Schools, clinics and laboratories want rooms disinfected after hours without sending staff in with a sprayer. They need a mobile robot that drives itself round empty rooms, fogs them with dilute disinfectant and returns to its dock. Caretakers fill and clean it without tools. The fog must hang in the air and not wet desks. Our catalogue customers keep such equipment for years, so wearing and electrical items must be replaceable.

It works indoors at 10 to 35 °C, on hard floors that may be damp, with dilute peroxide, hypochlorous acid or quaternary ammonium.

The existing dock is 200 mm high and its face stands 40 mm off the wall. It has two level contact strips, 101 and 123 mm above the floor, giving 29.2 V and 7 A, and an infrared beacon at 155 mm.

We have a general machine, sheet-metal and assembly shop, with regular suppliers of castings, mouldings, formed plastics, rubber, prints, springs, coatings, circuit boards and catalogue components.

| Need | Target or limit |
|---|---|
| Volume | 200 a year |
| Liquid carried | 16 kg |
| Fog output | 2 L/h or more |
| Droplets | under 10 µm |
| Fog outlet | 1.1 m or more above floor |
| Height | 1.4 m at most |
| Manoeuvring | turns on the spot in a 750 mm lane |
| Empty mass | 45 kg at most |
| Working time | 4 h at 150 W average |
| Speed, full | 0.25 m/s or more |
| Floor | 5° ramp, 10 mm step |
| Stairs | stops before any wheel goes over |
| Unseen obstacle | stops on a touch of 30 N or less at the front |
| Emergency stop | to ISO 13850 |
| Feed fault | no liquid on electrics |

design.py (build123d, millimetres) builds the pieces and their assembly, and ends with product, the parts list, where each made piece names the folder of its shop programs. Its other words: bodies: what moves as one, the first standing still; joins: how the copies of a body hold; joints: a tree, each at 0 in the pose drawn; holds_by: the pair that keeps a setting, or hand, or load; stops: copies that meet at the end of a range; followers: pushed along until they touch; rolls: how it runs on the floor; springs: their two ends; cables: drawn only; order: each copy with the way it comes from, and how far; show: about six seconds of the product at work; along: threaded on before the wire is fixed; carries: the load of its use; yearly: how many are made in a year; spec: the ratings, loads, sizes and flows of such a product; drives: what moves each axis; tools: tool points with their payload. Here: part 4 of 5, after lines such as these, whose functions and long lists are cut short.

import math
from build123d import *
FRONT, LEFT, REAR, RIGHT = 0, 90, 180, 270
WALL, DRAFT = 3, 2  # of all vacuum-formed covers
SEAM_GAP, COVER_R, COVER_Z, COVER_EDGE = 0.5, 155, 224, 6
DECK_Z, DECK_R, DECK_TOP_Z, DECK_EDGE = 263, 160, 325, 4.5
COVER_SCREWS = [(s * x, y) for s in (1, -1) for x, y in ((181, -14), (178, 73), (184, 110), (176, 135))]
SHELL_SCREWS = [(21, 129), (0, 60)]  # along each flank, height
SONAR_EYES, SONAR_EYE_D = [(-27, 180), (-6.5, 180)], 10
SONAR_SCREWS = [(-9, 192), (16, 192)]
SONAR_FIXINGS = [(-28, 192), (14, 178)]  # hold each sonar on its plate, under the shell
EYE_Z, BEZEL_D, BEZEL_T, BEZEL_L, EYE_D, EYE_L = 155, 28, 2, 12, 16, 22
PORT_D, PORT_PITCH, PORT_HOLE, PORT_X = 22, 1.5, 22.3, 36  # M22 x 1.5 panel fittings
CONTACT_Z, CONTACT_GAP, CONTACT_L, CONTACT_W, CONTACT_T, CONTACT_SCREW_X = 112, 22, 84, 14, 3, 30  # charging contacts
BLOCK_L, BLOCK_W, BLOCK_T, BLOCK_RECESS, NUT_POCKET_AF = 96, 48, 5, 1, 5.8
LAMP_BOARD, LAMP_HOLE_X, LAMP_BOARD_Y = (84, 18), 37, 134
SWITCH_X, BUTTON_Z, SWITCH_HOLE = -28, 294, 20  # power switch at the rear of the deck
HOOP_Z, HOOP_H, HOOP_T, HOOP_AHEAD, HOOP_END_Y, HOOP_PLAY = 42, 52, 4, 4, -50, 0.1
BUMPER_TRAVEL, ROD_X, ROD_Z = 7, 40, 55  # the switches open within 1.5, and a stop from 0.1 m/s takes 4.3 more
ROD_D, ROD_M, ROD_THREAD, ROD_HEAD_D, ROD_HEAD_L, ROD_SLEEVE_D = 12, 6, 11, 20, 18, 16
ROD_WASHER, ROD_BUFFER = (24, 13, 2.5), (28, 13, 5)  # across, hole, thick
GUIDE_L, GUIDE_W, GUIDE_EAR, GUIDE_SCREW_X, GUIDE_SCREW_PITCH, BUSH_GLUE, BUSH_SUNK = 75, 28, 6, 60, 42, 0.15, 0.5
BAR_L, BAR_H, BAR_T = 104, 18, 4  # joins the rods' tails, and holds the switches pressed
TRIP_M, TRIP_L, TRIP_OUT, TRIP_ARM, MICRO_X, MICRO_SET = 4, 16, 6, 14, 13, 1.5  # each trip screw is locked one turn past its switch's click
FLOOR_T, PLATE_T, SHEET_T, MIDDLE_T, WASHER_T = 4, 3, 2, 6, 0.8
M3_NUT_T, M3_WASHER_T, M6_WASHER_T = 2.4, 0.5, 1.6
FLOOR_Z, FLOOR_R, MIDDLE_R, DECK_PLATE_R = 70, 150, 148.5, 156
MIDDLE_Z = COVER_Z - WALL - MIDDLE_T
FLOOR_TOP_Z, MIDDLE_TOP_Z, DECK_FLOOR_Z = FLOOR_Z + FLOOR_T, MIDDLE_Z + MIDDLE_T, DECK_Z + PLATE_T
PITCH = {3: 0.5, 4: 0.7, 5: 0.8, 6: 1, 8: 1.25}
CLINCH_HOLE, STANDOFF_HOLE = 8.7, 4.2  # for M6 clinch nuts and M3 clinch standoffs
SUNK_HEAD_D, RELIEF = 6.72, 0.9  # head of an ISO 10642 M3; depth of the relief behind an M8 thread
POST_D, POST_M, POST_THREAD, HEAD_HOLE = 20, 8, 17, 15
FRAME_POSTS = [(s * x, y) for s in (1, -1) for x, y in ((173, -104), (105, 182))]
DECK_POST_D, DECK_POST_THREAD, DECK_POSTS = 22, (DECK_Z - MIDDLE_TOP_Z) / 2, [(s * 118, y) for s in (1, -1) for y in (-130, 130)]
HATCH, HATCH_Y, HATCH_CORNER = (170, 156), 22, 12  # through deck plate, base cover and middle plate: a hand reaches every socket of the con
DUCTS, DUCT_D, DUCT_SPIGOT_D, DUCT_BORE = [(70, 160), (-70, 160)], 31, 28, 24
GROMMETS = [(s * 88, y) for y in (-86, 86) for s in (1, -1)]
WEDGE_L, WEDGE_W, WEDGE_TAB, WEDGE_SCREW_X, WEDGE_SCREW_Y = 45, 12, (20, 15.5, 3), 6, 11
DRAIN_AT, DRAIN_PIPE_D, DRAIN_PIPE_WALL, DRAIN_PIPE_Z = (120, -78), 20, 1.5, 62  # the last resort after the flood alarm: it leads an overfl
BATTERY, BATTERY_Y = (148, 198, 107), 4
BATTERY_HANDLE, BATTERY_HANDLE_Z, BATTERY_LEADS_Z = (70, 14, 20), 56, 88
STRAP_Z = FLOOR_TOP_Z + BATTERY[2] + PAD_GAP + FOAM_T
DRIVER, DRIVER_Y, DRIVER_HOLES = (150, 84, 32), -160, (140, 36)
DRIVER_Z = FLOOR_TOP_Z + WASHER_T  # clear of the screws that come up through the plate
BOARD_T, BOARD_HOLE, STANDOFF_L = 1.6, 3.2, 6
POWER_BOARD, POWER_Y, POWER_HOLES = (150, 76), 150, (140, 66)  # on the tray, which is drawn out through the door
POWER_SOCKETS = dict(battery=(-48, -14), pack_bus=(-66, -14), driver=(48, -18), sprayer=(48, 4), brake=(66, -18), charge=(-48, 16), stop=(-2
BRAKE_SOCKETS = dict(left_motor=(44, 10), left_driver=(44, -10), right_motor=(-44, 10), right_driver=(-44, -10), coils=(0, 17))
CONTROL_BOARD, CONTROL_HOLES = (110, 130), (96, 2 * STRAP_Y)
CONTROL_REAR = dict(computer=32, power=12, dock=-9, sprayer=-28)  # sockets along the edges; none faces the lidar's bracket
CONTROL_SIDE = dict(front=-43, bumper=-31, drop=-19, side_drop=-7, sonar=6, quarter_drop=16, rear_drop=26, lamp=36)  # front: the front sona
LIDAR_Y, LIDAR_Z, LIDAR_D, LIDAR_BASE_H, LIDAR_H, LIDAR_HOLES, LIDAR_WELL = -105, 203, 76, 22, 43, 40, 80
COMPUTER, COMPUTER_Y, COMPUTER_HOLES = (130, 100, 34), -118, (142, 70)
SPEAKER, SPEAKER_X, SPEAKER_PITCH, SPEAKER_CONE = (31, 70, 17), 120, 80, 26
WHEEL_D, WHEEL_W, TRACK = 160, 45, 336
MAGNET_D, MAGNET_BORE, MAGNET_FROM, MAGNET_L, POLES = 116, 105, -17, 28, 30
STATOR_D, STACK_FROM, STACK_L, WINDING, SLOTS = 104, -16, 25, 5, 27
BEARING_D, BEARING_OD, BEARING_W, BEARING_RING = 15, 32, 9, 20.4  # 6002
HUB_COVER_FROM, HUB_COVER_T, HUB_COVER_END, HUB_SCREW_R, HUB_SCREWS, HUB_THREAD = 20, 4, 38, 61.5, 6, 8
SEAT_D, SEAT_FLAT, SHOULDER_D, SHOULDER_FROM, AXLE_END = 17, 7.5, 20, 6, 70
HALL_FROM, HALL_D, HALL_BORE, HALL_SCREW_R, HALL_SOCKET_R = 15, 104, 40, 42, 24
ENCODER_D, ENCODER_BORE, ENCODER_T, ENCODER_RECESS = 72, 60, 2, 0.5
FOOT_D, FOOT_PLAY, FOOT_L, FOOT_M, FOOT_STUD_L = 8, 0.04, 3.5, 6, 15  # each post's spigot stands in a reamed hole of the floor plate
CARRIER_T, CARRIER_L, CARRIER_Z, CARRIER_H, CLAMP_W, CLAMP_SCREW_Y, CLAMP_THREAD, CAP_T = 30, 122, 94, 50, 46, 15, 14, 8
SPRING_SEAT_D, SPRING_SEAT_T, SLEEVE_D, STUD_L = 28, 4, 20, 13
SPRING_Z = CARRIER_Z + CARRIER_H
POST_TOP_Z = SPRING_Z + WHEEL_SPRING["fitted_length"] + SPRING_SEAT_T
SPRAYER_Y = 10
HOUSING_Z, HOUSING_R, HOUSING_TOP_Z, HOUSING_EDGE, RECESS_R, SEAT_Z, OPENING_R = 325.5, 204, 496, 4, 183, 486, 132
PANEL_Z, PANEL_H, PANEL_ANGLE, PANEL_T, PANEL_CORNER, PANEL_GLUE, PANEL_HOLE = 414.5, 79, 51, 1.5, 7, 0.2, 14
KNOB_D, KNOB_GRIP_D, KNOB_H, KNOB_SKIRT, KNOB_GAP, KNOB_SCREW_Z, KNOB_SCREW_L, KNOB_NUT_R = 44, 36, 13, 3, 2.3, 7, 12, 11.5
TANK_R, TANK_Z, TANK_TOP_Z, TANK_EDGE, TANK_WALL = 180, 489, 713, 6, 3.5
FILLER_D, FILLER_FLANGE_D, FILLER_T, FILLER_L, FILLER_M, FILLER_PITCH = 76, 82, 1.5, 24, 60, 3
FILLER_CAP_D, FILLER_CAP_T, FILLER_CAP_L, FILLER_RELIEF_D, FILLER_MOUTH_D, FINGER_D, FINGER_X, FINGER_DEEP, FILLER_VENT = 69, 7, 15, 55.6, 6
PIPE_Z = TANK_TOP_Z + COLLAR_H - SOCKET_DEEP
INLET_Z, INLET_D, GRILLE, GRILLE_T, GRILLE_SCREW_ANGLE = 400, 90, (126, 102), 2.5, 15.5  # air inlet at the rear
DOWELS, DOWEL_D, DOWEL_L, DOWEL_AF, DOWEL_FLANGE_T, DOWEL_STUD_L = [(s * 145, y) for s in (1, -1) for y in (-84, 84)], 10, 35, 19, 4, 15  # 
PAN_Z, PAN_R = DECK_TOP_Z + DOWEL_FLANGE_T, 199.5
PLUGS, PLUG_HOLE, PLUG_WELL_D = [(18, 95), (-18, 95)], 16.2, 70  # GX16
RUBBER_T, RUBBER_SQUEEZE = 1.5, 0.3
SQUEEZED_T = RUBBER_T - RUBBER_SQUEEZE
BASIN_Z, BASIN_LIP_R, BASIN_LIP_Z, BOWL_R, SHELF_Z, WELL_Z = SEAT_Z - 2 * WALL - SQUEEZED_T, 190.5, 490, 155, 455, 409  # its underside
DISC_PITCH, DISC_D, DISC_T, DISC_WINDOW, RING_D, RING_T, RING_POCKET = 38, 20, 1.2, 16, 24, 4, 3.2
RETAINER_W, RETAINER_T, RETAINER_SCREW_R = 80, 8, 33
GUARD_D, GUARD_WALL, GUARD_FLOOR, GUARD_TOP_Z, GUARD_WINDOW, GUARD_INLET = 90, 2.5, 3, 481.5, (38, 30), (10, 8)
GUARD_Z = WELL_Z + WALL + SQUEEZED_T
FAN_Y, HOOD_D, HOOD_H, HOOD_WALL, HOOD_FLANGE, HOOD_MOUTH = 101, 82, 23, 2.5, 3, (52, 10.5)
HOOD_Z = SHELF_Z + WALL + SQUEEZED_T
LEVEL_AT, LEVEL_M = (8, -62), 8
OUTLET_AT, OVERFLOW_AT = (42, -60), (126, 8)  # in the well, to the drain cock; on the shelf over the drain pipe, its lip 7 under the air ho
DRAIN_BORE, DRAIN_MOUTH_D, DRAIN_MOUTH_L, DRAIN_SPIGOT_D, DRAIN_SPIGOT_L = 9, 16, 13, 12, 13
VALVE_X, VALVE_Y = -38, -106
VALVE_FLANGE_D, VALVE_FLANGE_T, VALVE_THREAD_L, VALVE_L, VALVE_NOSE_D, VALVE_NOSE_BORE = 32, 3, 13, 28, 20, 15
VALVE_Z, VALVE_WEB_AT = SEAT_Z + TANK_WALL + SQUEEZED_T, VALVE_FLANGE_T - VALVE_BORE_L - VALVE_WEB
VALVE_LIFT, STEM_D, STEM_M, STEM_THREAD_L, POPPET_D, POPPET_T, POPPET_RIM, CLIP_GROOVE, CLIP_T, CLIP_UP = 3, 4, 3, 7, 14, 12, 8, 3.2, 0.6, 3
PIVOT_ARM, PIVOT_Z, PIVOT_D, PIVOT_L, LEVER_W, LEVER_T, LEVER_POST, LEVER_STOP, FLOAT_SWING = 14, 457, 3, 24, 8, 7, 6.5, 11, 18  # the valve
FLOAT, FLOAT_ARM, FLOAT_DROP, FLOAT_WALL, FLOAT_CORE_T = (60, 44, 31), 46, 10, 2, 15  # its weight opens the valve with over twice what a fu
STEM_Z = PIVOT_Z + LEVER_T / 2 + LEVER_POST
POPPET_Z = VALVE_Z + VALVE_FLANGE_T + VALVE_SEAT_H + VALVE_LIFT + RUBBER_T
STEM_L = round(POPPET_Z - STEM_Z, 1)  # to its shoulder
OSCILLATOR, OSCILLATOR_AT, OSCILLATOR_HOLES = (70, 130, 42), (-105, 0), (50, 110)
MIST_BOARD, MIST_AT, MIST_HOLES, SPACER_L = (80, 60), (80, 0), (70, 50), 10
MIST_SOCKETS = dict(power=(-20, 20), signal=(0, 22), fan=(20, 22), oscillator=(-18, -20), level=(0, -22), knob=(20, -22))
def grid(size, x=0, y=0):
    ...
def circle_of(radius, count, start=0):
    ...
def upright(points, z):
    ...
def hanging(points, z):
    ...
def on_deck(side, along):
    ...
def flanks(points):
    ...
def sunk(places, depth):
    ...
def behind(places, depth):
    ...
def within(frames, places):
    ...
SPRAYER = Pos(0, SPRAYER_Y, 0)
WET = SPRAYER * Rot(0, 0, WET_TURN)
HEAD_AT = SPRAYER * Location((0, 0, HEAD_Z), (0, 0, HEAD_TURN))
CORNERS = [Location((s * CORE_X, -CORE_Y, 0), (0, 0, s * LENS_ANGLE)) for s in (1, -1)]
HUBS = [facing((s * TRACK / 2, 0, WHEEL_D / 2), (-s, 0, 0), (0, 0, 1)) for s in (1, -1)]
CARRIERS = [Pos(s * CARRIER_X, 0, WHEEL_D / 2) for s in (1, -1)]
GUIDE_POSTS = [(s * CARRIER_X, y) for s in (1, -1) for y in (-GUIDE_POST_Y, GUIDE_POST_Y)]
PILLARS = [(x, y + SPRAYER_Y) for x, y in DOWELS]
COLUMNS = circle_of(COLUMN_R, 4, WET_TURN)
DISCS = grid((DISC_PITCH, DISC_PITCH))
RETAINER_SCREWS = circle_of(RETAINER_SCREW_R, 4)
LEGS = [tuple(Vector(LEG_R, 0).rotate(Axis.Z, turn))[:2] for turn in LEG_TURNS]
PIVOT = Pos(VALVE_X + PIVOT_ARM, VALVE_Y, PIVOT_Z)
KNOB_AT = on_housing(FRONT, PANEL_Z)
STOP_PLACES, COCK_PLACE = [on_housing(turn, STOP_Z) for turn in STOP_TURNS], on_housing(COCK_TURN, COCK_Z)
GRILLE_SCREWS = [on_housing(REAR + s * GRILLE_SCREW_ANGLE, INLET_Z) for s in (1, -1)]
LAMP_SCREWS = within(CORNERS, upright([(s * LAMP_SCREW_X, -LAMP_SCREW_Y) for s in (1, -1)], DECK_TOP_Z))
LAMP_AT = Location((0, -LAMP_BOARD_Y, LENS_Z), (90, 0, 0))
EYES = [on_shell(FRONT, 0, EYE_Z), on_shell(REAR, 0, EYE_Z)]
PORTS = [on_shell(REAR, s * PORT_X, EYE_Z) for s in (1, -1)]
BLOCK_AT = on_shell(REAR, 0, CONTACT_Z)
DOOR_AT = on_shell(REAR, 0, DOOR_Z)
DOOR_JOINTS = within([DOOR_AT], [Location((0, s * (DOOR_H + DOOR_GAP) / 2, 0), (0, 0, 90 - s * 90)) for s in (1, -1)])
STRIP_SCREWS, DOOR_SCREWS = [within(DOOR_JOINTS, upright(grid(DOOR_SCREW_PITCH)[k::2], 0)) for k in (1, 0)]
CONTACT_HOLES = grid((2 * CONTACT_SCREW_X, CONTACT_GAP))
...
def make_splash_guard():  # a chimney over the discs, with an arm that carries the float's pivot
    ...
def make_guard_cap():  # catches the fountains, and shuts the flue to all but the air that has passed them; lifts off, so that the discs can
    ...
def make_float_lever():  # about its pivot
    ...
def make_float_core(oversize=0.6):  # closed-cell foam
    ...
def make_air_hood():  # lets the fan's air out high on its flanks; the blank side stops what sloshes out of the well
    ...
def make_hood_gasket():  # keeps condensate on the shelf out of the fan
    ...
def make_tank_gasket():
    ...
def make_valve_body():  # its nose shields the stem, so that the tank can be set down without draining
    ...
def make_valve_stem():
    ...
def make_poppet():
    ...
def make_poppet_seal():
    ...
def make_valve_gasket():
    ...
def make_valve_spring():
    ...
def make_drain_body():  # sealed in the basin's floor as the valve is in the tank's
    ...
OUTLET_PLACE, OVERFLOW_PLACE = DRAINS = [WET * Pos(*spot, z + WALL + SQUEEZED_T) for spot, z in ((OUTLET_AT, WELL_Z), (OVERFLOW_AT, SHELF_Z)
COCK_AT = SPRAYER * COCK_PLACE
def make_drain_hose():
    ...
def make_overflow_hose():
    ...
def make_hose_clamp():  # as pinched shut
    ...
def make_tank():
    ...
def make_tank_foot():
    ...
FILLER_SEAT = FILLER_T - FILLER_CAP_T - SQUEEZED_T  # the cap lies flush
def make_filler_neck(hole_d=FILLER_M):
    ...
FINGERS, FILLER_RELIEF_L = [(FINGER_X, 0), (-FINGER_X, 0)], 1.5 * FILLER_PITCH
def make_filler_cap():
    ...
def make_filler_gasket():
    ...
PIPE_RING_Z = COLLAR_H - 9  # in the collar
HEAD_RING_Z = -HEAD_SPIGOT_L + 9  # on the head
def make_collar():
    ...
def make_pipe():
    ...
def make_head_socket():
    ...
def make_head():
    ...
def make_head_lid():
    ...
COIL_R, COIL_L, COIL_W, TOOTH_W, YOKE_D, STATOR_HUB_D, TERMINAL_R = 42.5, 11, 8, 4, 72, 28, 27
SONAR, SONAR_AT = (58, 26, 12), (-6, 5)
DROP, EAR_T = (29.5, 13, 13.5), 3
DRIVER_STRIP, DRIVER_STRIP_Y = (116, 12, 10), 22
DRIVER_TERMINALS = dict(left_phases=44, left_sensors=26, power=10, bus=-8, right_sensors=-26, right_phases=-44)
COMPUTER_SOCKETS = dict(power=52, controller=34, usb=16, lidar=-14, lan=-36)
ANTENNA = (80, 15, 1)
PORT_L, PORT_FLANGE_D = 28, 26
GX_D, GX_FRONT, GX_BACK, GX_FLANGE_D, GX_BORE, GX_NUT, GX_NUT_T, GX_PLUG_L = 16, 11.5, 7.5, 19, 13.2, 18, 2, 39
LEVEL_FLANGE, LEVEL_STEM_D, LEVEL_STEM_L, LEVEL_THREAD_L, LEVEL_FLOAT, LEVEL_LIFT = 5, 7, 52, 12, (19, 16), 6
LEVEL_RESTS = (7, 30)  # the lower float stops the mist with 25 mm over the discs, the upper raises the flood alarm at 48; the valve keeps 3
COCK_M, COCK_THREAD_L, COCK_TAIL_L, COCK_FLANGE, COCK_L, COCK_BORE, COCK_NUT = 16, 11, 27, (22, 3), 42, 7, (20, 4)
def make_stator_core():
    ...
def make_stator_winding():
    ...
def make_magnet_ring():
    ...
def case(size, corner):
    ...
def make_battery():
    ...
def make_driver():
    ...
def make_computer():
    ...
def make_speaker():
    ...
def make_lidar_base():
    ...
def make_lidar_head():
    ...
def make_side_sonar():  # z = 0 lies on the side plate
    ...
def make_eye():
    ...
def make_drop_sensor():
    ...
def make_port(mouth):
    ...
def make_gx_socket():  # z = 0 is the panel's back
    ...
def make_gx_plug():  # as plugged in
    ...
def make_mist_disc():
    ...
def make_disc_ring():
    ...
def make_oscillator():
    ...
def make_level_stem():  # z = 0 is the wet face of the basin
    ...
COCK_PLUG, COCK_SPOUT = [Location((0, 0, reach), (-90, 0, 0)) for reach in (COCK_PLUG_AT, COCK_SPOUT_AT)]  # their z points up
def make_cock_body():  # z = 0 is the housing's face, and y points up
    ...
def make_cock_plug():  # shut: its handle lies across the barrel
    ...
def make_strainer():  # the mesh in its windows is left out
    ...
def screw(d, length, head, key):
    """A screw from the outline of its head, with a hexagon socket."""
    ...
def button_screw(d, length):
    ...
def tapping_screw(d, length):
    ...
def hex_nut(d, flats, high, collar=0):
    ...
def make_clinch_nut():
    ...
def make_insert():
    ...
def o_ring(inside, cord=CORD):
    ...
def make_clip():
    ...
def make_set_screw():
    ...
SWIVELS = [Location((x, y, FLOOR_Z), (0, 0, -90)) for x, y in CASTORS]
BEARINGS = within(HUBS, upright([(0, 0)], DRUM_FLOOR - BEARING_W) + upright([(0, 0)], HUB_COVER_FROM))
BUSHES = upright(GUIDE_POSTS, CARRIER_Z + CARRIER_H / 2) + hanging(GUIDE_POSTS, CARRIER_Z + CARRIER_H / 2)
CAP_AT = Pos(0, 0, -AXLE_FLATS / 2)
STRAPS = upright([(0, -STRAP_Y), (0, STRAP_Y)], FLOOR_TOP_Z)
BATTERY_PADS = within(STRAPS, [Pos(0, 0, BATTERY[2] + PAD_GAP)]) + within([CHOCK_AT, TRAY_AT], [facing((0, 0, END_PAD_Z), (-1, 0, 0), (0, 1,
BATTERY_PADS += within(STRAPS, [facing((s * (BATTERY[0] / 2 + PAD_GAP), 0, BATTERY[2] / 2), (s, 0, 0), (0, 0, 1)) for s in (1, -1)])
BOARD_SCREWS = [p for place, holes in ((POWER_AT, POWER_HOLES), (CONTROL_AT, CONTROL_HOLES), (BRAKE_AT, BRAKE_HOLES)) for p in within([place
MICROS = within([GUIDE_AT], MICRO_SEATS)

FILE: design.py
LEVER_PRESSED = Location((MICRO_HX, MICRO_HY, 0), (0, 0, MICRO_SET - MICRO_LIFT)) * Pos(-MICRO_HX, -MICRO_HY, 0)
TRIPS = within([BAR_AT], upright(TRIP_HOLES, 0))
SONARS = sunk(flanks([(0, SONAR_EYES[0][1])]), WALL + PLATE_T)
ANTENNA_AT = behind([on_deck(FRONT, 0)], WALL)[0]  # away from the plates above and below
LIDAR_AT = Pos(0, LIDAR_Y, LIDAR_Z)
STOPS, SWITCH_AT = within([SPRAYER], STOP_PLACES), on_deck(REAR, SWITCH_X)
STOP_SEAT = 3.55  # from the housing's face to the fixing ring's, in the hollow of the wall
CONTACT_SCREWS = within([BLOCK_AT], upright(CONTACT_HOLES, 0))
CONTACT_FACE = BLOCK_T - BLOCK_RECESS + CONTACT_T
LUGS = [place * Pos(0, 0, -WALL - M3_WASHER_T - M3_NUT_T) * Rot(180, 0, 0) for place in CONTACT_SCREWS[:2]]
SOCKETS = within([SPRAYER], hanging(PLUGS, PAN_Z + PLATE_T))
POT_AT = SPRAYER * KNOB_AT * Pos(0, 0, -POT_SEAT)
FAN_AT = WET * Location((0, FAN_Y, SHELF_Z), (180, 0, -90))
DISC_SEATS = within([WET], upright(DISCS, WELL_Z - RING_POCKET))
LEVEL_PLACE = WET * Pos(*LEVEL_AT, WELL_Z + WALL + SQUEEZED_T)
VALVE = WET * Pos(VALVE_X, VALVE_Y, 0)
COCK_SEAT = WALL + 0.3  # from the housing's face to the nut's, in the hollow of the wall
HOSE_CLAMPS = sunk(DRAINS, VALVE_THREAD_L + DRAIN_SPIGOT_L / 2) + sunk([COCK_AT], (COCK_THREAD_L + COCK_TAIL_L) / 2)
OSCILLATOR_PLACE = SPRAYER * Pos(*OSCILLATOR_AT, PAN_Z + PLATE_T)
PIVOT_CHEEK = WET * PIVOT * Location((0, -PIVOT_L / 2, 0), (90, 0, 0))
KNOB_PLACE = SPRAYER * KNOB_AT * Pos(0, 0, KNOB_GAP)
MIST_POSTS = grid(MIST_HOLES, *MIST_AT)

if __name__ == "__main__":
    button = {size: button_screw(*size) for size in [(3, 6), (3, 8), (3, 10), (3, 12), (3, 30), (4, 6), (4, 8), (4, 16), (4, 20), (5, 10), (5, 12), (6, 10), (6, 12), (8, 16), (8, 20)]}
    tapping = {size: tapping_screw(*size) for size in [(2.2, 13), (2.9, 9.5), (4.8, 16)]}
    cap_screw = screw(6, 20, [(3, 0), (5, 0), (5, 5.4), (4.5, 6)], 5)
    sunk_screw = {length: screw(3, length, [(1.5, -1.86), (SUNK_HEAD_D / 2, 0)], 2) for length in (8, 20)}
    standoff, m3_nut, m4_washer, panel_nut = ring(STANDOFF_HOLE, 3, STANDOFF_L), hex_nut(3, 5.5, M3_NUT_T), ring(9, 4.3, WASHER_T), make_panel_nut()
    insert = make_insert()
    core, winding, bush, eye = make_stator_core(), make_stator_winding(), make_bush(), make_eye()
    castor_plate, castor_fork, castor_wheel = make_castor_plate(), make_castor_fork(), make_castor_wheel()
    assembly = Compound(children=[
        Pos(0, 0, FLOOR_Z) * make_floor_plate(),  # Floor plate-1
        *[p * make_clinch_nut() for p in upright(CASTOR_BOLTS, FLOOR_TOP_Z)],  # Clinch nut
        *[p * standoff for p in sunk(BOARD_SCREWS, BOARD_T + STANDOFF_L)],  # Standoff
        *[p * make_grommet() for p in upright(GROMMETS, FLOOR_TOP_Z)],  # Grommet
        *[p * castor_plate for p in SWIVELS],  # Castor plate
        *[p * castor_fork for p in SWIVELS],  # Castor fork
        *[p * castor_wheel for p in SWIVELS],  # Castor wheel
        *[p * button[6, 10] for p in hanging(CASTOR_BOLTS, FLOOR_Z - CASTOR_PT)],  # Castor bolt
        *[p * make_frame_post() for p in upright(FRAME_POSTS, FLOOR_TOP_Z)],  # Frame post
        *[p * make_guide_post() for p in upright(GUIDE_POSTS, FLOOR_TOP_Z)],  # Guide post
        *[p * button[8, 16] for p in hanging(FRAME_POSTS, FLOOR_Z)],  # Floor screw
        *[p * ring(12, 6.4, M6_WASHER_T) for p in hanging(GUIDE_POSTS, FLOOR_Z)],  # Post washer
        *[p * hex_nut(FOOT_M, 10, 5.2, 1.8) for p in hanging(GUIDE_POSTS, FLOOR_Z - M6_WASHER_T)],  # Post nut
        *[p * make_sensor_wedge() for p in WEDGES],  # Sensor wedge
        *[p * button[3, 6] for p in hanging(WEDGE_SCREWS, FLOOR_Z - WEDGE_TAB[2])],  # Wedge screw
        *[p * make_drop_sensor() for p in DROPS],  # Drop sensor
        *[p * tapping[2.9, 9.5] for p in sunk(within(DROPS, DROP_HOLES), -EAR_T)],  # Drop sensor screw

        *[p * make_axle() for p in HUBS],  # Axle
        *[p * core for p in HUBS],  # Stator core
        *[p * winding for p in HUBS],  # Stator winding
        *[p * Pos(0, 0, HALL_FROM) * make_hall_board() for p in HUBS],  # Hall board
        *[p * button[3, 6] for p in within(HUBS, upright(HALL_SCREWS, HALL_FROM + BOARD_T))],  # Hall board screw
        *[p * ring(BEARING_RING, BEARING_D, BEARING_W) for p in BEARINGS],  # Bearing inner ring
        *[p * ring(BEARING_OD, BEARING_RING + 0.1, BEARING_W) for p in BEARINGS],  # Bearing outer ring
        *[p * make_drum() for p in HUBS],  # Drum
        *[p * make_tyre() for p in HUBS],  # Tyre
        *[p * Pos(0, 0, MAGNET_FROM) * make_magnet_ring() for p in HUBS],  # Magnet rotor
        *[p * make_hub_cover() for p in HUBS],  # Hub cover
        *[p * Pos(0, 0, HUB_COVER_FROM + ENCODER_RECESS - ENCODER_T) * ring(ENCODER_D, ENCODER_BORE, ENCODER_T) for p in HUBS],  # Encoder ring
        *[p * Pos(0, 0, HUB_COVER_END - SEAL_W - 0.3) * make_shaft_seal() for p in HUBS],  # Shaft seal
        *[p * button[3, 10] for p in within(HUBS, upright(circle_of(HUB_SCREW_R, HUB_SCREWS), WHEEL_W / 2 + HUB_COVER_T))],  # Hub screw
        *[p * make_carrier() for p in CARRIERS],  # Carrier
        *[p * CAP_AT * make_axle_cap() for p in CARRIERS],  # Axle cap
        *[p * cap_screw for p in within([c * CAP_AT for c in CARRIERS], hanging(CLAMP_SCREWS, -CAP_T))],  # Clamp screw
        *[p * bush for p in BUSHES[:4]],  # Upper bush
        *[p * bush for p in BUSHES[4:]],  # Lower bush
        *[p * make_buffer() for p in upright(GUIDE_POSTS, FLOOR_TOP_Z)],  # Buffer
        *[p * make_wheel_spring() for p in upright(GUIDE_POSTS, SPRING_Z)],  # Wheel spring
        *[p * make_spring_seat() for p in upright(GUIDE_POSTS, POST_TOP_Z - SPRING_SEAT_T)],  # Spring seat
        *[p * ring(16, 8.4, 1.6) for p in upright(GUIDE_POSTS, POST_TOP_Z)],  # Seat washer
        *[p * hex_nut(8, 13, 6.8, 2.4) for p in upright(GUIDE_POSTS, POST_TOP_Z + 1.6)],  # Lock nut

        CHOCK_AT * make_battery_chock(),  # Battery chock-1
        TRAY_AT * make_board_tray(),  # Board tray-1
        *[p * make_thumb_screw() for p in upright(TRAY_SCREWS, FLOOR_TOP_Z + SHEET_T)],  # Thumb screw
        Pos(0, BATTERY_Y, FLOOR_TOP_Z) * make_battery(),  # Battery-1
        *[p * make_battery_strap() for p in STRAPS],  # Battery strap
        *[p * make_battery_pad() for p in BATTERY_PADS],  # Battery pad
        *[p * button[4, 6] for p in upright(CHOCK_SCREWS + STRAP_SCREWS, FLOOR_TOP_Z + SHEET_T)],  # Battery screw
        *[p * m4_washer for p in upright(grid(DRIVER_HOLES, 0, DRIVER_Y), FLOOR_TOP_Z)],  # Driver washer
        Pos(0, DRIVER_Y, DRIVER_Z) * make_driver(),  # Motor driver-1
        *[p * button[4, 8] for p in upright(grid(DRIVER_HOLES, 0, DRIVER_Y), DRIVER_Z + EAR_T)],  # Driver screw
        POWER_AT * make_power_board(),  # Power board-1
        CONTROL_AT * make_control_board(),  # Control board-1
        BRAKE_AT * make_brake_board(),  # Brake board-1
        *[p * button[3, 6] for p in BOARD_SCREWS],  # Board screw

        Pos(0, 0, MIDDLE_Z) * make_middle_plate(),  # Middle plate-1
        *[p * button[8, 20] for p in upright(FRAME_POSTS, MIDDLE_TOP_Z) + hanging(DECK_POSTS, MIDDLE_Z)],  # Middle screw
        *[p * make_deck_post() for p in upright(DECK_POSTS, MIDDLE_TOP_Z)],  # Deck post
        *[p * make_side_plate() for p in SIDES],  # Side plate
        *[p * make_side_sonar() for p in SONARS],  # Side sonar
        *[p * sunk_screw[8] for p in sunk(flanks(SONAR_FIXINGS), WALL)],  # Sonar fixing screw
        LIDAR_AT * Pos(0, 0, -SHEET_T) * make_lidar_bracket(),  # Lidar bracket-1
        *[p * m4_washer for p in hanging(LIDAR_SCREWS, MIDDLE_Z - SHEET_T)],  # Bracket washer
        *[p * button[4, 8] for p in hanging(SIDE_SCREWS, MIDDLE_Z - PLATE_T) + hanging(LIDAR_SCREWS, MIDDLE_Z - SHEET_T - WASHER_T)],  # Bracket screw
        LIDAR_AT * make_lidar_base(),  # Lidar base-1
        LIDAR_AT * make_lidar_head(),  # Lidar head-1
        *[p * button[3, 6] for p in within([LIDAR_AT], hanging(grid((LIDAR_HOLES, LIDAR_HOLES)), -SHEET_T))],  # Lidar screw

        Pos(0, 0, 0) * make_base_shell(),  # Base shell-1
        *[p * button[3, 6] for p in flanks(SHELL_SCREWS)],  # Shell screw
        *[p * button[3, 12] for p in flanks(SONAR_SCREWS)],  # Sonar screw
        *[p * make_door_strip() for p in behind(DOOR_JOINTS, WALL)],  # Door strip
        DOOR_AT * make_door(),  # Door-1
        *[p * button[3, 6] for p in STRIP_SCREWS + DOOR_SCREWS],  # Door screw
        *[p * make_bezel() for p in EYES],  # Bezel
        EYES[0] * Pos(0, 0, BEZEL_T / 2) * eye,  # Front sonar-1
        EYES[1] * Pos(0, 0, BEZEL_T / 2) * eye,  # Dock sensor-1
        PORTS[0] * make_port((12, 11)),  # LAN port-1
        PORTS[1] * make_port((13, 6)),  # USB port-1
        *[p * panel_nut for p in behind(EYES + PORTS, WALL)],  # Panel nut
        BLOCK_AT * make_contact_block(),  # Contact block-1
        *[BLOCK_AT * Pos(0, s * CONTACT_GAP / 2, BLOCK_T - BLOCK_RECESS) * make_contact() for s in (-1, 1)],  # Charging contact
        *[p * sunk_screw[20] for p in sunk(CONTACT_SCREWS, -CONTACT_FACE)],  # Contact screw
        *[p * ring(7, 3.2, M3_WASHER_T) for p in behind(CONTACT_SCREWS, WALL)],  # Contact washer
        *[p * m3_nut for p in behind(CONTACT_SCREWS, CONTACT_T - CONTACT_FACE) + behind(CONTACT_SCREWS, WALL + M3_WASHER_T) + sunk(LUGS, -LUG_T)],  # Contact nut
        *[p * make_lug_terminal() for p in LUGS],  # Ring terminal
        *[p * make_lug_sleeve() for p in LUGS],  # Terminal sleeve
        Pos(0, 0, 0) * make_base_cover(),  # Base cover-1
        *[p * button[3, 8] for p in upright([p for p in COVER_SCREWS if p[1] > 0], COVER_Z)],  # Cover screw
        *[p * button[3, 8] for p in upright([p for p in COVER_SCREWS if p[1] < 0], COVER_Z)],  # Bright cover screw
        *[Pos(0, HATCH_Y, z) * make_hatch_lid() for z in (COVER_Z, DECK_FLOOR_Z)],  # Hatch lid
        *[p * button[3, 12] for p in upright(HATCH_SCREWS, COVER_Z + WALL)],  # Hatch screw
        *[p * button[3, 6] for p in upright(HATCH_SCREWS, DECK_FLOOR_Z + WALL)],  # Deck hatch screw

        GUIDE_AT * make_bumper_guide(),  # Bumper guide-1
        *[p * button[5, 10] for p in hanging(GUIDE_SCREWS, FLOOR_Z - GUIDE_EAR)],  # Guide screw
        *[GUIDE_AT * p * bush for p in behind(BUSH_MOUTHS, BUSH_SUNK)],  # Bumper bush
        *[p * make_bumper_rod() for p in RODS],  # Bumper rod
        *[p * make_bumper_sleeve() for p in RODS],  # Bumper sleeve
        *[p * Pos(0, 0, ROD_HEAD_L) * make_bumper_spring() for p in RODS],  # Bumper spring
        *[p * Pos(0, 0, ROD_SEAT) * ring(*ROD_WASHER) for p in RODS],  # Rod washer
        *[p * Pos(0, 0, ROD_SEAT + ROD_WASHER[2]) * make_bumper_buffer() for p in RODS],  # Bumper buffer
        BAR_AT * make_bumper_bar(),  # Bumper bar-1
        *[p * Pos(0, 0, ROD_L + BAR_T) * button[ROD_M, 12] for p in RODS],  # Rod screw
        *[p * Pos(0, 0, TRIP_L - TRIP_OUT) * button[TRIP_M, TRIP_L] for p in TRIPS],  # Trip screw
        *[p * Pos(0, 0, BAR_T) * hex_nut(TRIP_M, 7, 3.2) for p in TRIPS],  # Trip nut
        *[p * make_micro_case() for p in MICROS],  # Bumper switch
        *[p * LEVER_PRESSED * make_micro_lever() for p in MICROS],  # Switch lever
        *[p * make_micro_terminals() for p in MICROS],  # Switch terminals
        *[GUIDE_AT * p * tapping[2.2, 13] for p in sunk(MICRO_SCREWS, -MICRO_T)],  # Switch screw
        HOOP_AT * make_bumper_hoop(),  # Bumper hoop-1
        *[p * button[ROD_M, 12] for p in behind(RODS, HOOP_T)],  # Hoop screw
        HOOP_AT * Rot(180, 0, 0) * make_bumper_cushion(),  # Bumper cushion-1
        Pos(0, 0, 0) * make_bumper_band(),  # Bumper band-1
        Pos(0, 0, 0) * make_edge_strip(),  # Edge strip-1
        *[p * button[4, 8] for p in BAND_FIXINGS],  # Band screw

        *[p * make_cable_duct() for p in upright(DUCTS, MIDDLE_TOP_Z)],  # Cable duct
        Pos(0, 0, DECK_Z) * make_deck_plate(),  # Deck plate-1
        *[p * make_deck_pillar() for p in upright(PILLARS, DECK_FLOOR_Z)],  # Deck pillar
        *[p * button[8, 16] for p in hanging(PILLARS, DECK_Z) + upright(DECK_POSTS, DECK_FLOOR_Z)],  # Deck screw
        Pos(0, COMPUTER_Y, DECK_FLOOR_Z) * make_computer(),  # Computer-1
        *[p * button[3, 6] for p in upright(COMPUTER_SCREWS, DECK_FLOOR_Z + EAR_T)],  # Computer screw
        Pos(SPEAKER_X, 0, DECK_FLOOR_Z) * make_speaker(),  # Speaker-1
        *[p * button[3, 6] for p in upright(SPEAKER_SCREWS, DECK_FLOOR_Z + EAR_T)],  # Speaker screw
        Pos(0, 0, 0) * make_deck_cover(),  # Deck cover-1
        *[p * make_lens() for p in CORNERS],  # Lens
        *[p * make_lamp_holder() for p in CORNERS],  # Lamp holder
        *[p * LAMP_AT * make_lamp_board() for p in CORNERS],  # Lamp board
        *[p * tapping[2.9, 9.5] for p in within([c * LAMP_AT for c in CORNERS], upright([(LAMP_HOLE_X, 0), (-LAMP_HOLE_X, 0)], BOARD_T))],  # Lamp board screw
        *[p * tapping[2.9, 9.5] for p in LAMP_SCREWS],  # Lamp holder screw
        Pos(0, 0, 0) * make_left_pad(),  # Left pad-1
        Pos(0, 0, 0) * make_right_pad(),  # Right pad-1
        ANTENNA_AT * case(ANTENNA, 1),  # Antenna-1
        SWITCH_AT * make_rocker_body(),  # Power switch-1
        SWITCH_AT * make_rocker(),  # Power switch rocker-1
        *[p * make_dowel() for p in upright(PILLARS, DECK_TOP_Z)],  # Dowel
        Pos(*DRAIN_AT, DRAIN_PIPE_Z) * make_drain_pipe(),  # Drain pipe-1
        Pos(*DRAIN_AT, DECK_FLOOR_Z) * make_drain_sleeve(),  # Drain sleeve-1

        SPRAYER * Pos(0, 0, PAN_Z) * make_sprayer_floor(),  # Sprayer floor-1
        SOCKETS[0] * make_gx_socket(),  # Power socket-1
        SOCKETS[1] * make_gx_socket(),  # Signal socket-1
        *[p * hex_nut(GX_D, GX_NUT, GX_NUT_T) for p in sunk(SOCKETS, -PLATE_T)],  # Socket nut
        SOCKETS[0] * make_gx_plug(),  # Power plug-1
        SOCKETS[1] * make_gx_plug(),  # Signal plug-1

        OSCILLATOR_PLACE * make_oscillator(),  # Oscillator-1
        *[SPRAYER * p * button[3, 8] for p in hanging(grid(OSCILLATOR_HOLES, *OSCILLATOR_AT), PAN_Z)],  # Oscillator screw
        *[SPRAYER * p * make_spacer() for p in upright(MIST_POSTS, PAN_Z + PLATE_T)],  # Spacer
        MIST_PLACE * make_mist_board(),  # Mist board-1
        *[SPRAYER * p * button[3, 6] for p in hanging(MIST_POSTS, PAN_Z) + upright(MIST_POSTS, MIST_PLACE.position.Z + BOARD_T)],  # Spacer screw
        *[SPRAYER * p * make_column() for p in upright(COLUMNS, PAN_Z + PLATE_T)],  # Column
        *[SPRAYER * p * button[5, 12] for p in hanging(COLUMNS, PAN_Z)],  # Column screw
        *[SPRAYER * p * button[5, 12] for p in upright(COLUMNS, SEAT_Z)],  # Housing screw
        SPRAYER * make_housing(),  # Housing-1
        SPRAYER * KNOB_AT * Pos(0, 0, PANEL_GLUE) * make_panel(),  # Panel-1
        POT_AT * make_pot_body(),  # Potentiometer-1
        POT_AT * make_pot_shaft(),  # Potentiometer shaft-1
        POT_AT * make_pot_nut(),  # Potentiometer nut-1
        KNOB_PLACE * make_knob(),  # Knob-1
        KNOB_PLACE * KNOB_SCREW * Pos(0, 0, KNOB_SCREW_L - (KNOB_GRIP_D - POT_SHAFT) / 2) * make_set_screw(),  # Knob screw-1
        KNOB_PLACE * KNOB_SCREW * Location((0, 0, KNOB_NUT_R - KNOB_GRIP_D / 2), (180, 0, 0)) * m3_nut,  # Knob nut-1
        *[p * make_stop_body() for p in STOPS],  # Stop button body
        *[p * make_stop_head() for p in STOPS],  # Stop button head
        *[p * Pos(0, 0, STOP_PANEL - STOP_SEAT) * make_stop_nut() for p in STOPS],  # Stop button nut
        *[p * make_stop_contacts() for p in STOPS],  # Stop button contacts
        SPRAYER * make_grille(),  # Grille-1
        *[SPRAYER * p * button[3, 10] for p in sunk(GRILLE_SCREWS, -GRILLE_T)],  # Grille screw
        *[SPRAYER * p * m3_nut for p in behind(GRILLE_SCREWS, WALL + 0.03)],  # Grille nut
        SPRAYER * Pos(0, 0, SEAT_Z) * make_tank_gasket(),  # Tank gasket-1

        WET * make_basin(),  # Basin-1
        WET * Pos(0, 0, BASIN_Z + WALL) * make_basin_gasket(),  # Basin gasket-1
        WET * Pos(0, 0, WELL_Z) * make_disc_retainer(),  # Disc retainer-1
        *[p * make_mist_disc() for p in DISC_SEATS],  # Mist disc
        *[p * make_disc_ring() for p in DISC_SEATS],  # Disc ring
        WET * Pos(0, 0, WELL_Z + WALL) * make_guard_gasket(),  # Guard gasket-1
        WET * Pos(0, 0, GUARD_Z) * make_splash_guard(),  # Splash guard-1
        WET * Pos(0, 0, GUARD_TOP_Z) * make_guard_cap(),  # Guard cap-1
        *[WET * p * insert for p in hanging(RETAINER_SCREWS, GUARD_Z)],  # Guard insert
        *[WET * p * button[4, 20] for p in hanging(RETAINER_SCREWS, WELL_Z - RETAINER_T)],  # Retainer screw
        WET * PIVOT * make_float_lever(),  # Float lever-1
        WET * PIVOT * Pos(FLOAT_ARM, 0, -FLOAT_DROP - FLOAT[2]) * make_float_core(),  # Float core-1
        PIVOT_CHEEK * button[3, 30],  # Pivot screw-1
        behind([PIVOT_CHEEK], PIVOT_L)[0] * hex_nut(3, 5.5, 2.4, 1.6),  # Pivot nut-1
        WET * Pos(*LEVEL_AT, WELL_Z + WALL) * ring(16, LEVEL_M, RUBBER_T),  # Level switch seal-1
        LEVEL_PLACE * make_level_stem(),  # Level switch-1
        *[LEVEL_PLACE * Pos(0, 0, z) * ring(LEVEL_FLOAT[0], LEVEL_STEM_D + 0.6, LEVEL_FLOAT[1]) for z in LEVEL_RESTS],  # Level float
        WET * hanging([LEVEL_AT], WELL_Z)[0] * hex_nut(LEVEL_M, 13, 4),  # Level switch nut-1
        *[p * make_drain_body() for p in DRAINS],  # Drain body
        OUTLET_PLACE * Pos(0, 0, -SQUEEZED_T) * make_valve_gasket(),  # Valve gasket-2
        OVERFLOW_PLACE * Pos(0, 0, -SQUEEZED_T) * make_valve_gasket(),  # Valve gasket-3
        WET * hanging([OUTLET_AT], WELL_Z)[0] * panel_nut,  # Valve nut-2
        WET * hanging([OVERFLOW_AT], SHELF_Z)[0] * panel_nut,  # Valve nut-3
        Pos(0, 0, 0) * make_drain_hose(),  # Drain hose-1
        Pos(0, 0, 0) * make_overflow_hose(),  # Overflow hose-1
        *[p * make_hose_clamp() for p in HOSE_CLAMPS],  # Hose clamp
        COCK_AT * make_cock_body(),  # Drain cock-1
        COCK_AT * COCK_PLUG * make_cock_plug(),  # Drain cock plug-1
        behind([COCK_AT], COCK_SEAT)[0] * hex_nut(COCK_M, *COCK_NUT),  # Drain cock nut-1
        FAN_AT * make_fan_frame(),  # Fan frame-1
        FAN_AT * make_fan_rotor(),  # Fan rotor-1
        FAN_AT * make_fan_leads(),  # Fan leads-1
        WET * Pos(0, FAN_Y, SHELF_Z + WALL) * make_hood_gasket(),  # Hood gasket-1
        WET * Pos(0, FAN_Y, HOOD_Z) * make_air_hood(),  # Air hood-1
        *[WET * p * tapping[4.8, 16] for p in upright(FAN_SCREWS, HOOD_Z + HOOD_FLANGE)],  # Fan screw

        SPRAYER * make_tank(),  # Tank-1
        *[SPRAYER * p * make_tank_foot() for p in upright(LEGS, SEAT_Z)],  # Tank foot
        VALVE * Pos(0, 0, SEAT_Z + TANK_WALL) * make_valve_gasket(),  # Valve gasket-1
        VALVE * Pos(0, 0, VALVE_Z) * make_valve_body(),  # Valve body-1
        VALVE * Pos(0, 0, VALVE_Z) * make_strainer(),  # Strainer-1
        VALVE * hanging([(0, 0)], SEAT_Z)[0] * panel_nut,  # Valve nut-1
        VALVE * Pos(0, 0, STEM_Z) * make_valve_stem(),  # Valve stem-1
        VALVE * Pos(0, 0, POPPET_Z) * make_poppet(),  # Poppet-1
        VALVE * Pos(0, 0, POPPET_Z - RUBBER_T) * make_poppet_seal(),  # Poppet seal-1
        VALVE * Pos(0, 0, STEM_Z + CLIP_UP + CLIP_T) * make_valve_spring(),  # Valve spring-1
        VALVE * Pos(0, 0, STEM_Z + CLIP_UP) * make_clip(),  # Stem clip-1
        VALVE * Pos(0, 0, TANK_TOP_Z) * make_filler_neck(),  # Filler neck-1
        VALVE * Pos(0, 0, TANK_TOP_Z + FILLER_SEAT) * make_filler_gasket(),  # Filler gasket-1
        VALVE * Pos(0, 0, TANK_TOP_Z + FILLER_T - FILLER_CAP_T) * make_filler_cap(),  # Filler cap-1
        SPRAYER * Pos(0, 0, TANK_TOP_Z) * make_collar(),  # Collar-1
        SPRAYER * Pos(0, 0, TANK_TOP_Z + PIPE_RING_Z) * o_ring(84),  # Collar O-ring-1
        SPRAYER * Pos(0, 0, PIPE_Z) * make_pipe(),  # Pipe-1
        HEAD_AT * Pos(0, 0, HEAD_RING_Z) * o_ring(76),  # Head O-ring-1
        HEAD_AT * make_head_socket(),  # Head socket-1
        HEAD_AT * make_head(),  # Head-1
        HEAD_AT * make_head_lid(),  # Head lid-1
    ])


# ---- The product

X, Y, Z = (1, 0, 0), (0, 1, 0), (0, 0, 1)
TOP, BELOW, AHEAD, ASTERN = Z, (0, 0, -1), (0, -1, 0), Y
HANDS = ("left", "right")


def at(place, x=0, y=0, z=0):
    return [round(v, 3) for v in (place * Pos(x, y, z)).position]


def way(place, x=0, y=0, z=1):
    return [round(v, 5) for v in (place * Pos(x, y, z)).position - place.position]


def each(name, count, first=1):
    return [f"{name}-{k}" for k in range(first, first + count)]


def share(k, counts):
    """The copies that belong to the k-th of several like units."""
    return [copy for name, count in counts.items() for copy in each(name, count, k * count + 1)]


def made(name, material, finish, **more):
    return {name: {"folder": name.lower().replace(" ", "_"), "material": material, "finish": finish, **more}}


def standard(size, *names, finish="zinc steel", **more):
    return {name: {"bought": size, "finish": finish, **more} for name in names}


def unit(sold_as, *parts):
    return {name: {"bought": sold_as, "material": material, "finish": finish, "grams": grams, **({"threads": threads[0]} if threads else {})} for name, material, finish, grams, *threads in parts}


def thread(male, d, pitch, points, start, end):
    return [{"male": male, "d": d, "pitch": pitch, "from": [x, y, start], "to": [x, y, end]} for x, y in points]


def put(copies, towards=None, travel=30):
    step = {"put": [copies] if isinstance(copies, str) else copies}
    return {**step, "from": list(towards), "travel": travel} if towards else step


def one_by_one(name, places, travel=30, first=1):
    return [put(f"{name}-{k}", way(place), travel) for k, place in enumerate(places, first)]


def group(name, *steps):
    return {"group": name, "steps": list(steps)}


def lead(d, *corners, finish="black rubber", start=("frame", 0)):
    """A cable in straight runs, bent at 3.5 d round each corner. Up to the corner that start counts, it lies on that body; the corner after it is free."""
    points, radius, (body, carried) = [Vector(*c) for c in corners], 3.5 * d, start
    through = [(body, points[0], points[1] - points[0])]
    for k, (a, b, c) in enumerate(zip(points, points[1:], points[2:]), 1):
        into, out = (b - a).normalized(), (c - b).normalized()
        half = math.radians(into.get_angle(out)) / 2
        middle, reach = b + (out - into).normalized() * radius * (1 / math.cos(half) - 1), radius * math.tan(half)
        if not carried or k != carried + 1:
            on = body if k <= carried else "frame"
            through += [(on, b - into * reach, into), (on, middle, into + out), (on, b + out * reach, out)]
    through.append(("frame", points[-1], points[-1] - points[-2]))
    return {"d": d, "finish": finish, "through": [[on, [round(v, 2) for v in point], [round(v, 3) for v in heading.normalized()]] for on, point, heading in through]}


def power_socket(name, height):
    x, y = POWER_SOCKETS[name]
    return [at(POWER_AT, x, y, BOARD_T), (x, POWER_Y + y, height)]


def brake_socket(name, reach):
    return [at(BRAKE_AT, *BRAKE_SOCKETS[name], z) for z in (reach, BOARD_T)]


def mist_socket(name, height):
    x, y, z = at(MIST_PLACE, *MIST_SOCKETS[name], BOARD_T)
    return [(x, y, z), (x, y, height)]


def driver_terminal(name, height):
    x, y = DRIVER_TERMINALS[name], DRIVER_Y + DRIVER_STRIP_Y
    return [(x, y, height), (x, y, DRIVER_Z + DRIVER[2] + DRIVER_STRIP[2])]


def computer_socket(name):
    x, y = COMPUTER_SOCKETS[name], COMPUTER_Y + COMPUTER[1] / 2
    return [(x, y + 45, DECK_LANE_Z), (x, y, DECK_LANE_Z)]


def rear_socket(name, reach):
    return [(CONTROL_REAR[name], y, LANE_Z) for y in (CONTROL_BOARD[1] / 2 - 1, reach)]


def side_socket(s, name, reach):
    return [(s * x, CONTROL_SIDE[name], LANE_Z) for x in (CONTROL_BOARD[0] / 2 - 1, reach)]


def duct(side, lane, low, high):
    """Up one of the six lanes of a cable duct."""
    x, y = [a + b for a, b in zip(DUCTS[side], circle_of(DUCT_BORE / 2 - 5, 6)[lane])]
    return [(x, y, low), (x, y, high)]


def plug_loop(side, lane=0):
    """A loop on the hatch's lid, long enough to lift the sprayer off its dowels and undo the plug."""
    (x, y, z), low = at(SOCKETS[side], 0, 2 * lane, GX_PLUG_L + 1), DECK_FLOOR_Z + WALL + 3 + 4.5 * (lane > 0)
    return [(4.5 * x, y, low), (4.5 * x, 34, low), (x, 34, low), (x, y, low), (x, y, z)]


def flank_leads(k):
    s, hand, hub, corner = 1 - 2 * k, HANDS[k], HUBS[k], CORNERS[k] * LAMP_AT
    carrier, (gx, gy), under, low = (f"{hand} carrier", 2), GROMMETS[k], FLOOR_Z - 7.5, ROD_Z - GUIDE_W / 2
    inner, outer, lane = gx - 2.8 * s, gx + 2.8 * s, s * (GUIDE_SCREW_X + 9)
    common, strip = at(MICROS[k], MICRO_TX[1], 2 - MICRO_BELOW - MICRO_TERM_L, MICRO_T / 2), DRIVER_Y + DRIVER_STRIP_Y
    front, side, rear, quarter = [[at(WEDGES[n], 0, 24, under - FLOOR_Z), at(DROPS[n], 0, -DROP[1] / 2, 1.5)] for n in (k, k + 2, k + 4, k + 6)]
    motor, driver, sensors = brake_socket(f"{hand}_motor", 38), brake_socket(f"{hand}_driver", 0), driver_terminal(f"{hand}_sensors", 134)
    return [lead(3.6, at(hub, TERMINAL_R, 0, 9.5), at(hub, 1.5, 0, 9.5), at(hub, 1.5, 0, AXLE_END + 13), (s * 87, 0, 150), (s * 97, -80, motor[0][2]), (s * 97, *motor[0][1:]), *motor, start=carrier),
            lead(3.6, driver[1], *driver_terminal(f"{hand}_phases", driver[1][2])),
            lead(2.6, at(hub, -HALL_SOCKET_R, 0, HALL_FROM - 1.5), at(hub, -2.3, 0, 11), at(hub, -2.3, 0, AXLE_END + 18), (s * 82, 0, 140), (s * 95, -80, 140), (s * 95, strip - 20, 134), (sensors[0][0], strip - 20, 134), *sensors,
                 start=carrier, finish="grey plastic"),
            lead(3, *side_socket(s, "sonar", 90), at(SONARS[k], *SONAR_AT, -50), at(SONARS[k], *SONAR_AT, -SONAR[2])),
            lead(3, *side_socket(s, "lamp", 80), *duct(k, 3 * k, LANE_Z, 305), at(corner, z=-83), at(corner)),
            lead(2.5, *side_socket(s, "bumper", abs(inner)), (inner, gy, LANE_Z), (inner, gy, low), (common[0], gy, low), (*common[:2], low), common),
            lead(2.5, *side_socket(s, "drop", abs(gx)), (gx, gy, LANE_Z), (gx, gy, under), (lane, gy - 16, under), (lane, -150, under), *front),
            lead(2.5, *side_socket(s, "side_drop", abs(outer)), (outer, gy, LANE_Z), (outer, gy, under), (s * 130, gy - 14, under), *side),
            lead(2.5, *side_socket(s, "rear_drop", abs(gx)), (gx, -gy, LANE_Z), (gx, -gy, under), (lane, 16 - gy, under), (lane, 150, under), *rear),
            lead(2.5, *side_socket(s, "quarter_drop", abs(outer)), (outer, -gy, LANE_Z), (outer, -gy, under), (s * 130, 14 - gy, under), *quarter)]


def pack_lead(name, d, finish):
    high = FLOOR_TOP_Z + BATTERY_LEADS_Z
    return lead(d, *power_socket(name, high), (POWER_SOCKETS[name][0], BATTERY_Y + BATTERY[1] / 2, high), finish=finish)


def stop_lead(s):
    x, y, z = at(SOCKETS[1], 2 * s, -4, -GX_BACK)
    low, block = 370 - 2 * s, (s * STOP_BLOCK_W / 2, -STOP_BLOCK_L / 2, 8 - STOP_DEEP)
    return lead(3, (x, y, z), (x, y, low), (40, y + 18, low), (*at(STOPS[0], *block)[:2], low), at(STOPS[0], *block), finish="yellow plastic")


def front_stop_lead(s):  # passes over the oscillator
    x, y, z = at(SOCKETS[1], -5, 2 + 2 * s, -GX_BACK)
    high, block = 386 - 2 * s, at(STOPS[1], s * STOP_BLOCK_W / 2, -STOP_BLOCK_L / 2, 8 - STOP_DEEP)
    return lead(3, (x, y, z), (x, y, high), (*block[:2], high), block, finish="yellow plastic")


def charge_lead(k, finish):
    x, y, z = at(LUGS[k], LUG_F + LUG_BARRELL - 0.8, 0, LUG_BARREL / 2)
    foot, over = [(px + 5 * k - 2.5, py, pz) for px, py, pz in power_socket("charge", 118 + 8 * k)]
    return lead(3, (x, y, z), (x - 24, y, z), (-88, 180, over[2]), (-88, 140, over[2]), (-64, 140, over[2]), over, foot, finish=finish)


def disc_lead(k):
    x, y, z = at(DISC_SEATS[k], z=(RING_T - DISC_T) / 2)
    end = at(OSCILLATOR_PLACE, OSCILLATOR[0] / 2, y - SPRAYER_Y, OSCILLATOR[2] - 8)
    return lead(2.5, (x, y, z), (x, y, end[2]), end, finish="white plastic")


OVER_Z, LANE_Z, DECK_LANE_Z = STRAP_Z + SHEET_T + 3, CONTROL_AT.position.Z + BOARD_T + 3, DECK_FLOOR_Z + 16
WHITE, PAINT, BLACK = "#f2f2f2 plastic", "#f2f2f2 paint", "black plastic"
STEEL, ALUMINIUM, ACETAL = "mild steel S235", "aluminium 6061-T6", "acetal (POM)"
CENTRE = [(0, 0)]
PORT_THREAD = thread(True, PORT_D, PORT_PITCH, CENTRE, -PORT_L, 0)
GX_MALE, GX_FEMALE = thread(True, GX_D, 1, CENTRE, 0, GX_FRONT), thread(False, GX_D, 1, CENTRE, PLATE_T + GX_NUT_T + 0.5, GX_FRONT + 0.2)
CARRIED = {"Axle": 1, "Stator core": 1, "Stator winding": 1, "Hall board": 1, "Hall board screw": 3, "Bearing inner ring": 2, "Carrier": 1, "Axle cap": 1, "Clamp screw": 2, "Upper bush": 2, "Lower bush": 2}
TURNING = {"Drum": 1, "Tyre": 1, "Magnet rotor": 1, "Hub cover": 1, "Encoder ring": 1, "Shaft seal": 1, "Hub screw": HUB_SCREWS, "Bearing outer ring": 2}
CASTOR_PARTS = {"Castor plate": 1, "Castor fork": 1, "Castor wheel": 1}
SWITCH_PARTS = {"Bumper switch": 1, "Switch lever": 1, "Switch terminals": 1}


def drive_steps(k):
    n, inboard, outboard = k + 1, way(HUBS[k]), way(HUBS[k], z=-1)
    return [group(f"{HANDS[k]} axle", put(f"Axle-{n}"), put(share(k, {"Stator core": 1, "Stator winding": 1}), outboard, 50), put(f"Hall board-{n}", inboard, 70), put(share(k, {"Hall board screw": 3}), inboard)),
            group(f"{HANDS[k]} hub cover", put(f"Hub cover-{n}"), put([f"Bearing inner ring-{2 * n}", f"Bearing outer ring-{2 * n}"], outboard), put(f"Encoder ring-{n}", outboard), put(f"Shaft seal-{n}", inboard)),
            group(f"{HANDS[k]} motor", put(f"Drum-{n}"), put(f"Tyre-{n}", inboard, 60), put(f"Magnet rotor-{n}", inboard, 50), put([f"Bearing inner ring-{2 * n - 1}", f"Bearing outer ring-{2 * n - 1}"], inboard, 60),
                  put(f"@{HANDS[k]} axle", inboard, 60), put(f"@{HANDS[k]} hub cover", inboard, 60), put(share(k, {"Hub screw": HUB_SCREWS}), inboard)),
            group(f"{HANDS[k]} drive", put(f"Carrier-{n}"), put(share(k, {"Upper bush": 2}), TOP, 40), put(share(k, {"Lower bush": 2}), BELOW, 50), put(f"@{HANDS[k]} motor", outboard, 40),
                  put(f"Axle cap-{n}", BELOW), put(share(k, {"Clamp screw": 2}), BELOW)),
            put(f"@{HANDS[k]} drive", TOP, 160)]


def lamp_steps(k):
    n, out = k + 1, way(CORNERS[k] * LAMP_AT)
    return [put(f"Lens-{n}", way(CORNERS[k] * LAMP_AT, z=-1)),
            group(f"{HANDS[k]} lamp", put(f"Lamp holder-{n}"), put(f"Lamp board-{n}", out), put(share(k, {"Lamp board screw": 2}), out)), put(f"@{HANDS[k]} lamp", BELOW, 70)]


product = {
    "name": "Disinfection spray robot",
    "yearly": 200,
    "pieces": {
        **made("Floor plate", STEEL, "zinc steel"), **made("Middle plate", "aluminium 5052-H32", "aluminium"), **made("Deck plate", STEEL, "dark grey paint"),
        **made("Frame post", ALUMINIUM, "aluminium"), **made("Deck post", "free-cutting steel 11SMnPb30", "black paint"), **made("Deck pillar", ALUMINIUM, "aluminium"), **made("Cable duct", ACETAL, BLACK),
        **made("Drain pipe", "PVC", BLACK), **made("Drain sleeve", "PVC", BLACK), **made("Hatch lid", "ABS", WHITE), **made("Sensor wedge", "PA12", BLACK), **made("Board tray", STEEL, "zinc steel"), **made("Brake board", "FR4", "green"),
        **made("Side plate", STEEL, "black paint"), **made("Battery strap", STEEL, "zinc steel"), **made("Battery chock", STEEL, "zinc steel"), **made("Lidar bracket", STEEL, "zinc steel"), **made("Battery pad", "foam", "black foam"),
        **made("Axle", "steel C45", "blackened steel"), **made("Drum", ALUMINIUM, "aluminium"), **made("Hub cover", ALUMINIUM, "aluminium"), **made("Tyre", "rubber", "black rubber"),
        **made("Carrier", ALUMINIUM, "aluminium"), **made("Axle cap", STEEL, "zinc steel"), **made("Guide post", "hardened shaft steel", "steel"), **made("Spring seat", ACETAL, "white plastic"),
        **made("Wheel spring", "spring steel", "steel"), **made("Buffer", "rubber", "black rubber"),
        **made("Power board", "FR4", "green"), **made("Control board", "FR4", "green"), **made("Hall board", "FR4", "green"), **made("Lamp board", "FR4", "white"), **made("Mist board", "FR4", "green"),
        **made("Base shell", "ABS", WHITE), **made("Base cover", "ABS", WHITE), **made("Deck cover", "ABS", WHITE), **made("Lamp holder", "PA12", "white plastic"),
        **made("Lens", "resin", "#c4c6c8 plastic"),  # frosted, and lets the lamps' light through
        **made("Left pad", "PA12", PAINT), **made("Right pad", "PA12", PAINT), **made("Bezel", "ABS", BLACK, threads=thread(True, PORT_D, PORT_PITCH, CENTRE, -BEZEL_L, -3)),
        **made("Door", "ABS", WHITE), **made("Door strip", STEEL, "zinc steel"), **made("Contact block", "PA12", BLACK), **made("Charging contact", "brass C260", "nickel"),
        **made("Bumper band", "ABS", WHITE), **made("Bumper hoop", "structural steel S355", "zinc steel"), **made("Bumper cushion", "foam", "black foam"),
        **made("Bumper rod", "hardened shaft steel", "steel"), **made("Bumper guide", "PA12", BLACK), **made("Bumper spring", "spring steel", "steel"),
        **made("Bumper sleeve", ACETAL, "white plastic"), **made("Bumper buffer", "rubber", "black rubber"), **made("Bumper bar", STEEL, "zinc steel"),
        **made("Dowel", "stainless steel 303", "stainless steel", threads=thread(True, POST_M, PITCH[POST_M], CENTRE, -DOWEL_STUD_L, -2)),
        **made("Sprayer floor", "aluminium 5052-H32", "aluminium"), **made("Column", ALUMINIUM, "aluminium"), **made("Housing", "ABS", WHITE), **made("Panel", "acrylic", "#0c0c0e plastic"),
        **made("Knob", "resin", PAINT), **made("Grille", "PA12", PAINT), **made("Tank gasket", "foam", "white foam"),
        **made("Basin", "PP", "white plastic"), **made("Basin gasket", "silicone", "white rubber"),
        **made("Disc retainer", ALUMINIUM, "aluminium"), **made("Guard gasket", "silicone", "white rubber"), **made("Splash guard", "PETG", "white plastic"), **made("Guard cap", "PETG", "white plastic"),
        **made("Float lever", "PETG", "white plastic"), **made("Float core", "foam", "white foam"), **made("Air hood", "PETG", "white plastic"), **made("Hood gasket", "silicone", "white rubber"),
        **made("Drain body", "PP", "white plastic", threads=thread(True, PORT_D, PORT_PITCH, CENTRE, -VALVE_THREAD_L, -3)),
        **made("Tank", "HDPE", WHITE), **made("Tank foot", "HDPE", WHITE), **made("Collar", "HDPE", WHITE), **made("Pipe", "PVC", WHITE),
        **made("Filler neck", "HDPE", WHITE, threads=thread(False, FILLER_M, FILLER_PITCH, CENTRE, FILLER_SEAT - (FILLER_MOUTH_D - FILLER_M) / 2, -FILLER_L)), **made("Filler gasket", "silicone", "white rubber"),
        **made("Filler cap", "PP", WHITE, threads=thread(True, FILLER_M, FILLER_PITCH, CENTRE, -FILLER_CAP_L, -FILLER_RELIEF_L)),
        **made("Head socket", "ABS", WHITE), **made("Head", "ABS", WHITE), **made("Head lid", "ABS", WHITE),
        **made("Valve body", "PP", "white plastic", threads=thread(True, PORT_D, PORT_PITCH, CENTRE, -VALVE_THREAD_L, -3)), **made("Valve gasket", "silicone", "white rubber"), **made("Valve stem", "stainless steel 316", "stainless steel", threads=thread(True, STEM_M, PITCH[STEM_M], CENTRE, STEM_L + 1, STEM_L + STEM_THREAD_L)),
        **made("Poppet", "PP", "white plastic", threads=thread(False, STEM_M, PITCH[STEM_M], CENTRE, 0, STEM_THREAD_L + 1)), **made("Poppet seal", "silicone", "white rubber"), **made("Valve spring", "stainless steel 304", "stainless steel"),

        **unit("frameless outer-rotor hub motor 116 x 25, 27 slots, 30 poles, 24 V 100 W, 4 N m, 7.5 N m peak", ("Stator core", "laminated silicon steel", "steel", 900),
               ("Stator winding", "copper", "copper", 300, thread(False, 3, PITCH[3], HALL_SCREWS, HALL_FROM, HALL_FROM - WINDING)), ("Magnet rotor", "steel ring with neodymium magnets", "nickel", 385)),
        **unit("magnetic encoder ring 72 x 60 x 2, 52 pole pairs", ("Encoder ring", "bonded ferrite", "dark grey plastic", 7)),
        **unit("rotary shaft seal 15 x 26 x 7, type A, nbr", ("Shaft seal", "rubber NBR", "black rubber", 5.5)),
        **unit("linear ball bush 12 x 21 x 30, standard, 410 N", ("Upper bush", "bearing steel", "steel", 32), ("Lower bush", "bearing steel", "steel", 32), ("Bumper bush", "bearing steel", "steel", 32)),
        **unit("low twin-wheel swivel castor, top plate 60 x 60, 2 x 60 x 12 polyurethane, 70 high, 60 kg", ("Castor plate", "mild steel", "zinc steel", 86), ("Castor fork", "zinc", "zinc steel", 100),
               ("Castor wheel", "pa6 with a polyurethane tread", "grey plastic", 90)),
        **unit("LiFePO4 battery pack 25.6 V 30 Ah, with protection board, thermistor and CAN gauge", ("Battery", "cells in a sleeve", "blue plastic", 5400)),
        **unit("knurled thumb screw M5 x 12, with collar, head 20 x 11.5", ("Thumb screw", "stainless steel 303", "stainless steel", 15.7, thread(True, THUMB_M, PITCH[THUMB_M], CENTRE, 0, -THUMB_L))),
        **unit("extruded EPDM edge trim 7 x 10 for a 3 mm panel, cut to length", ("Edge strip", "rubber EPDM", "black rubber", 38)),
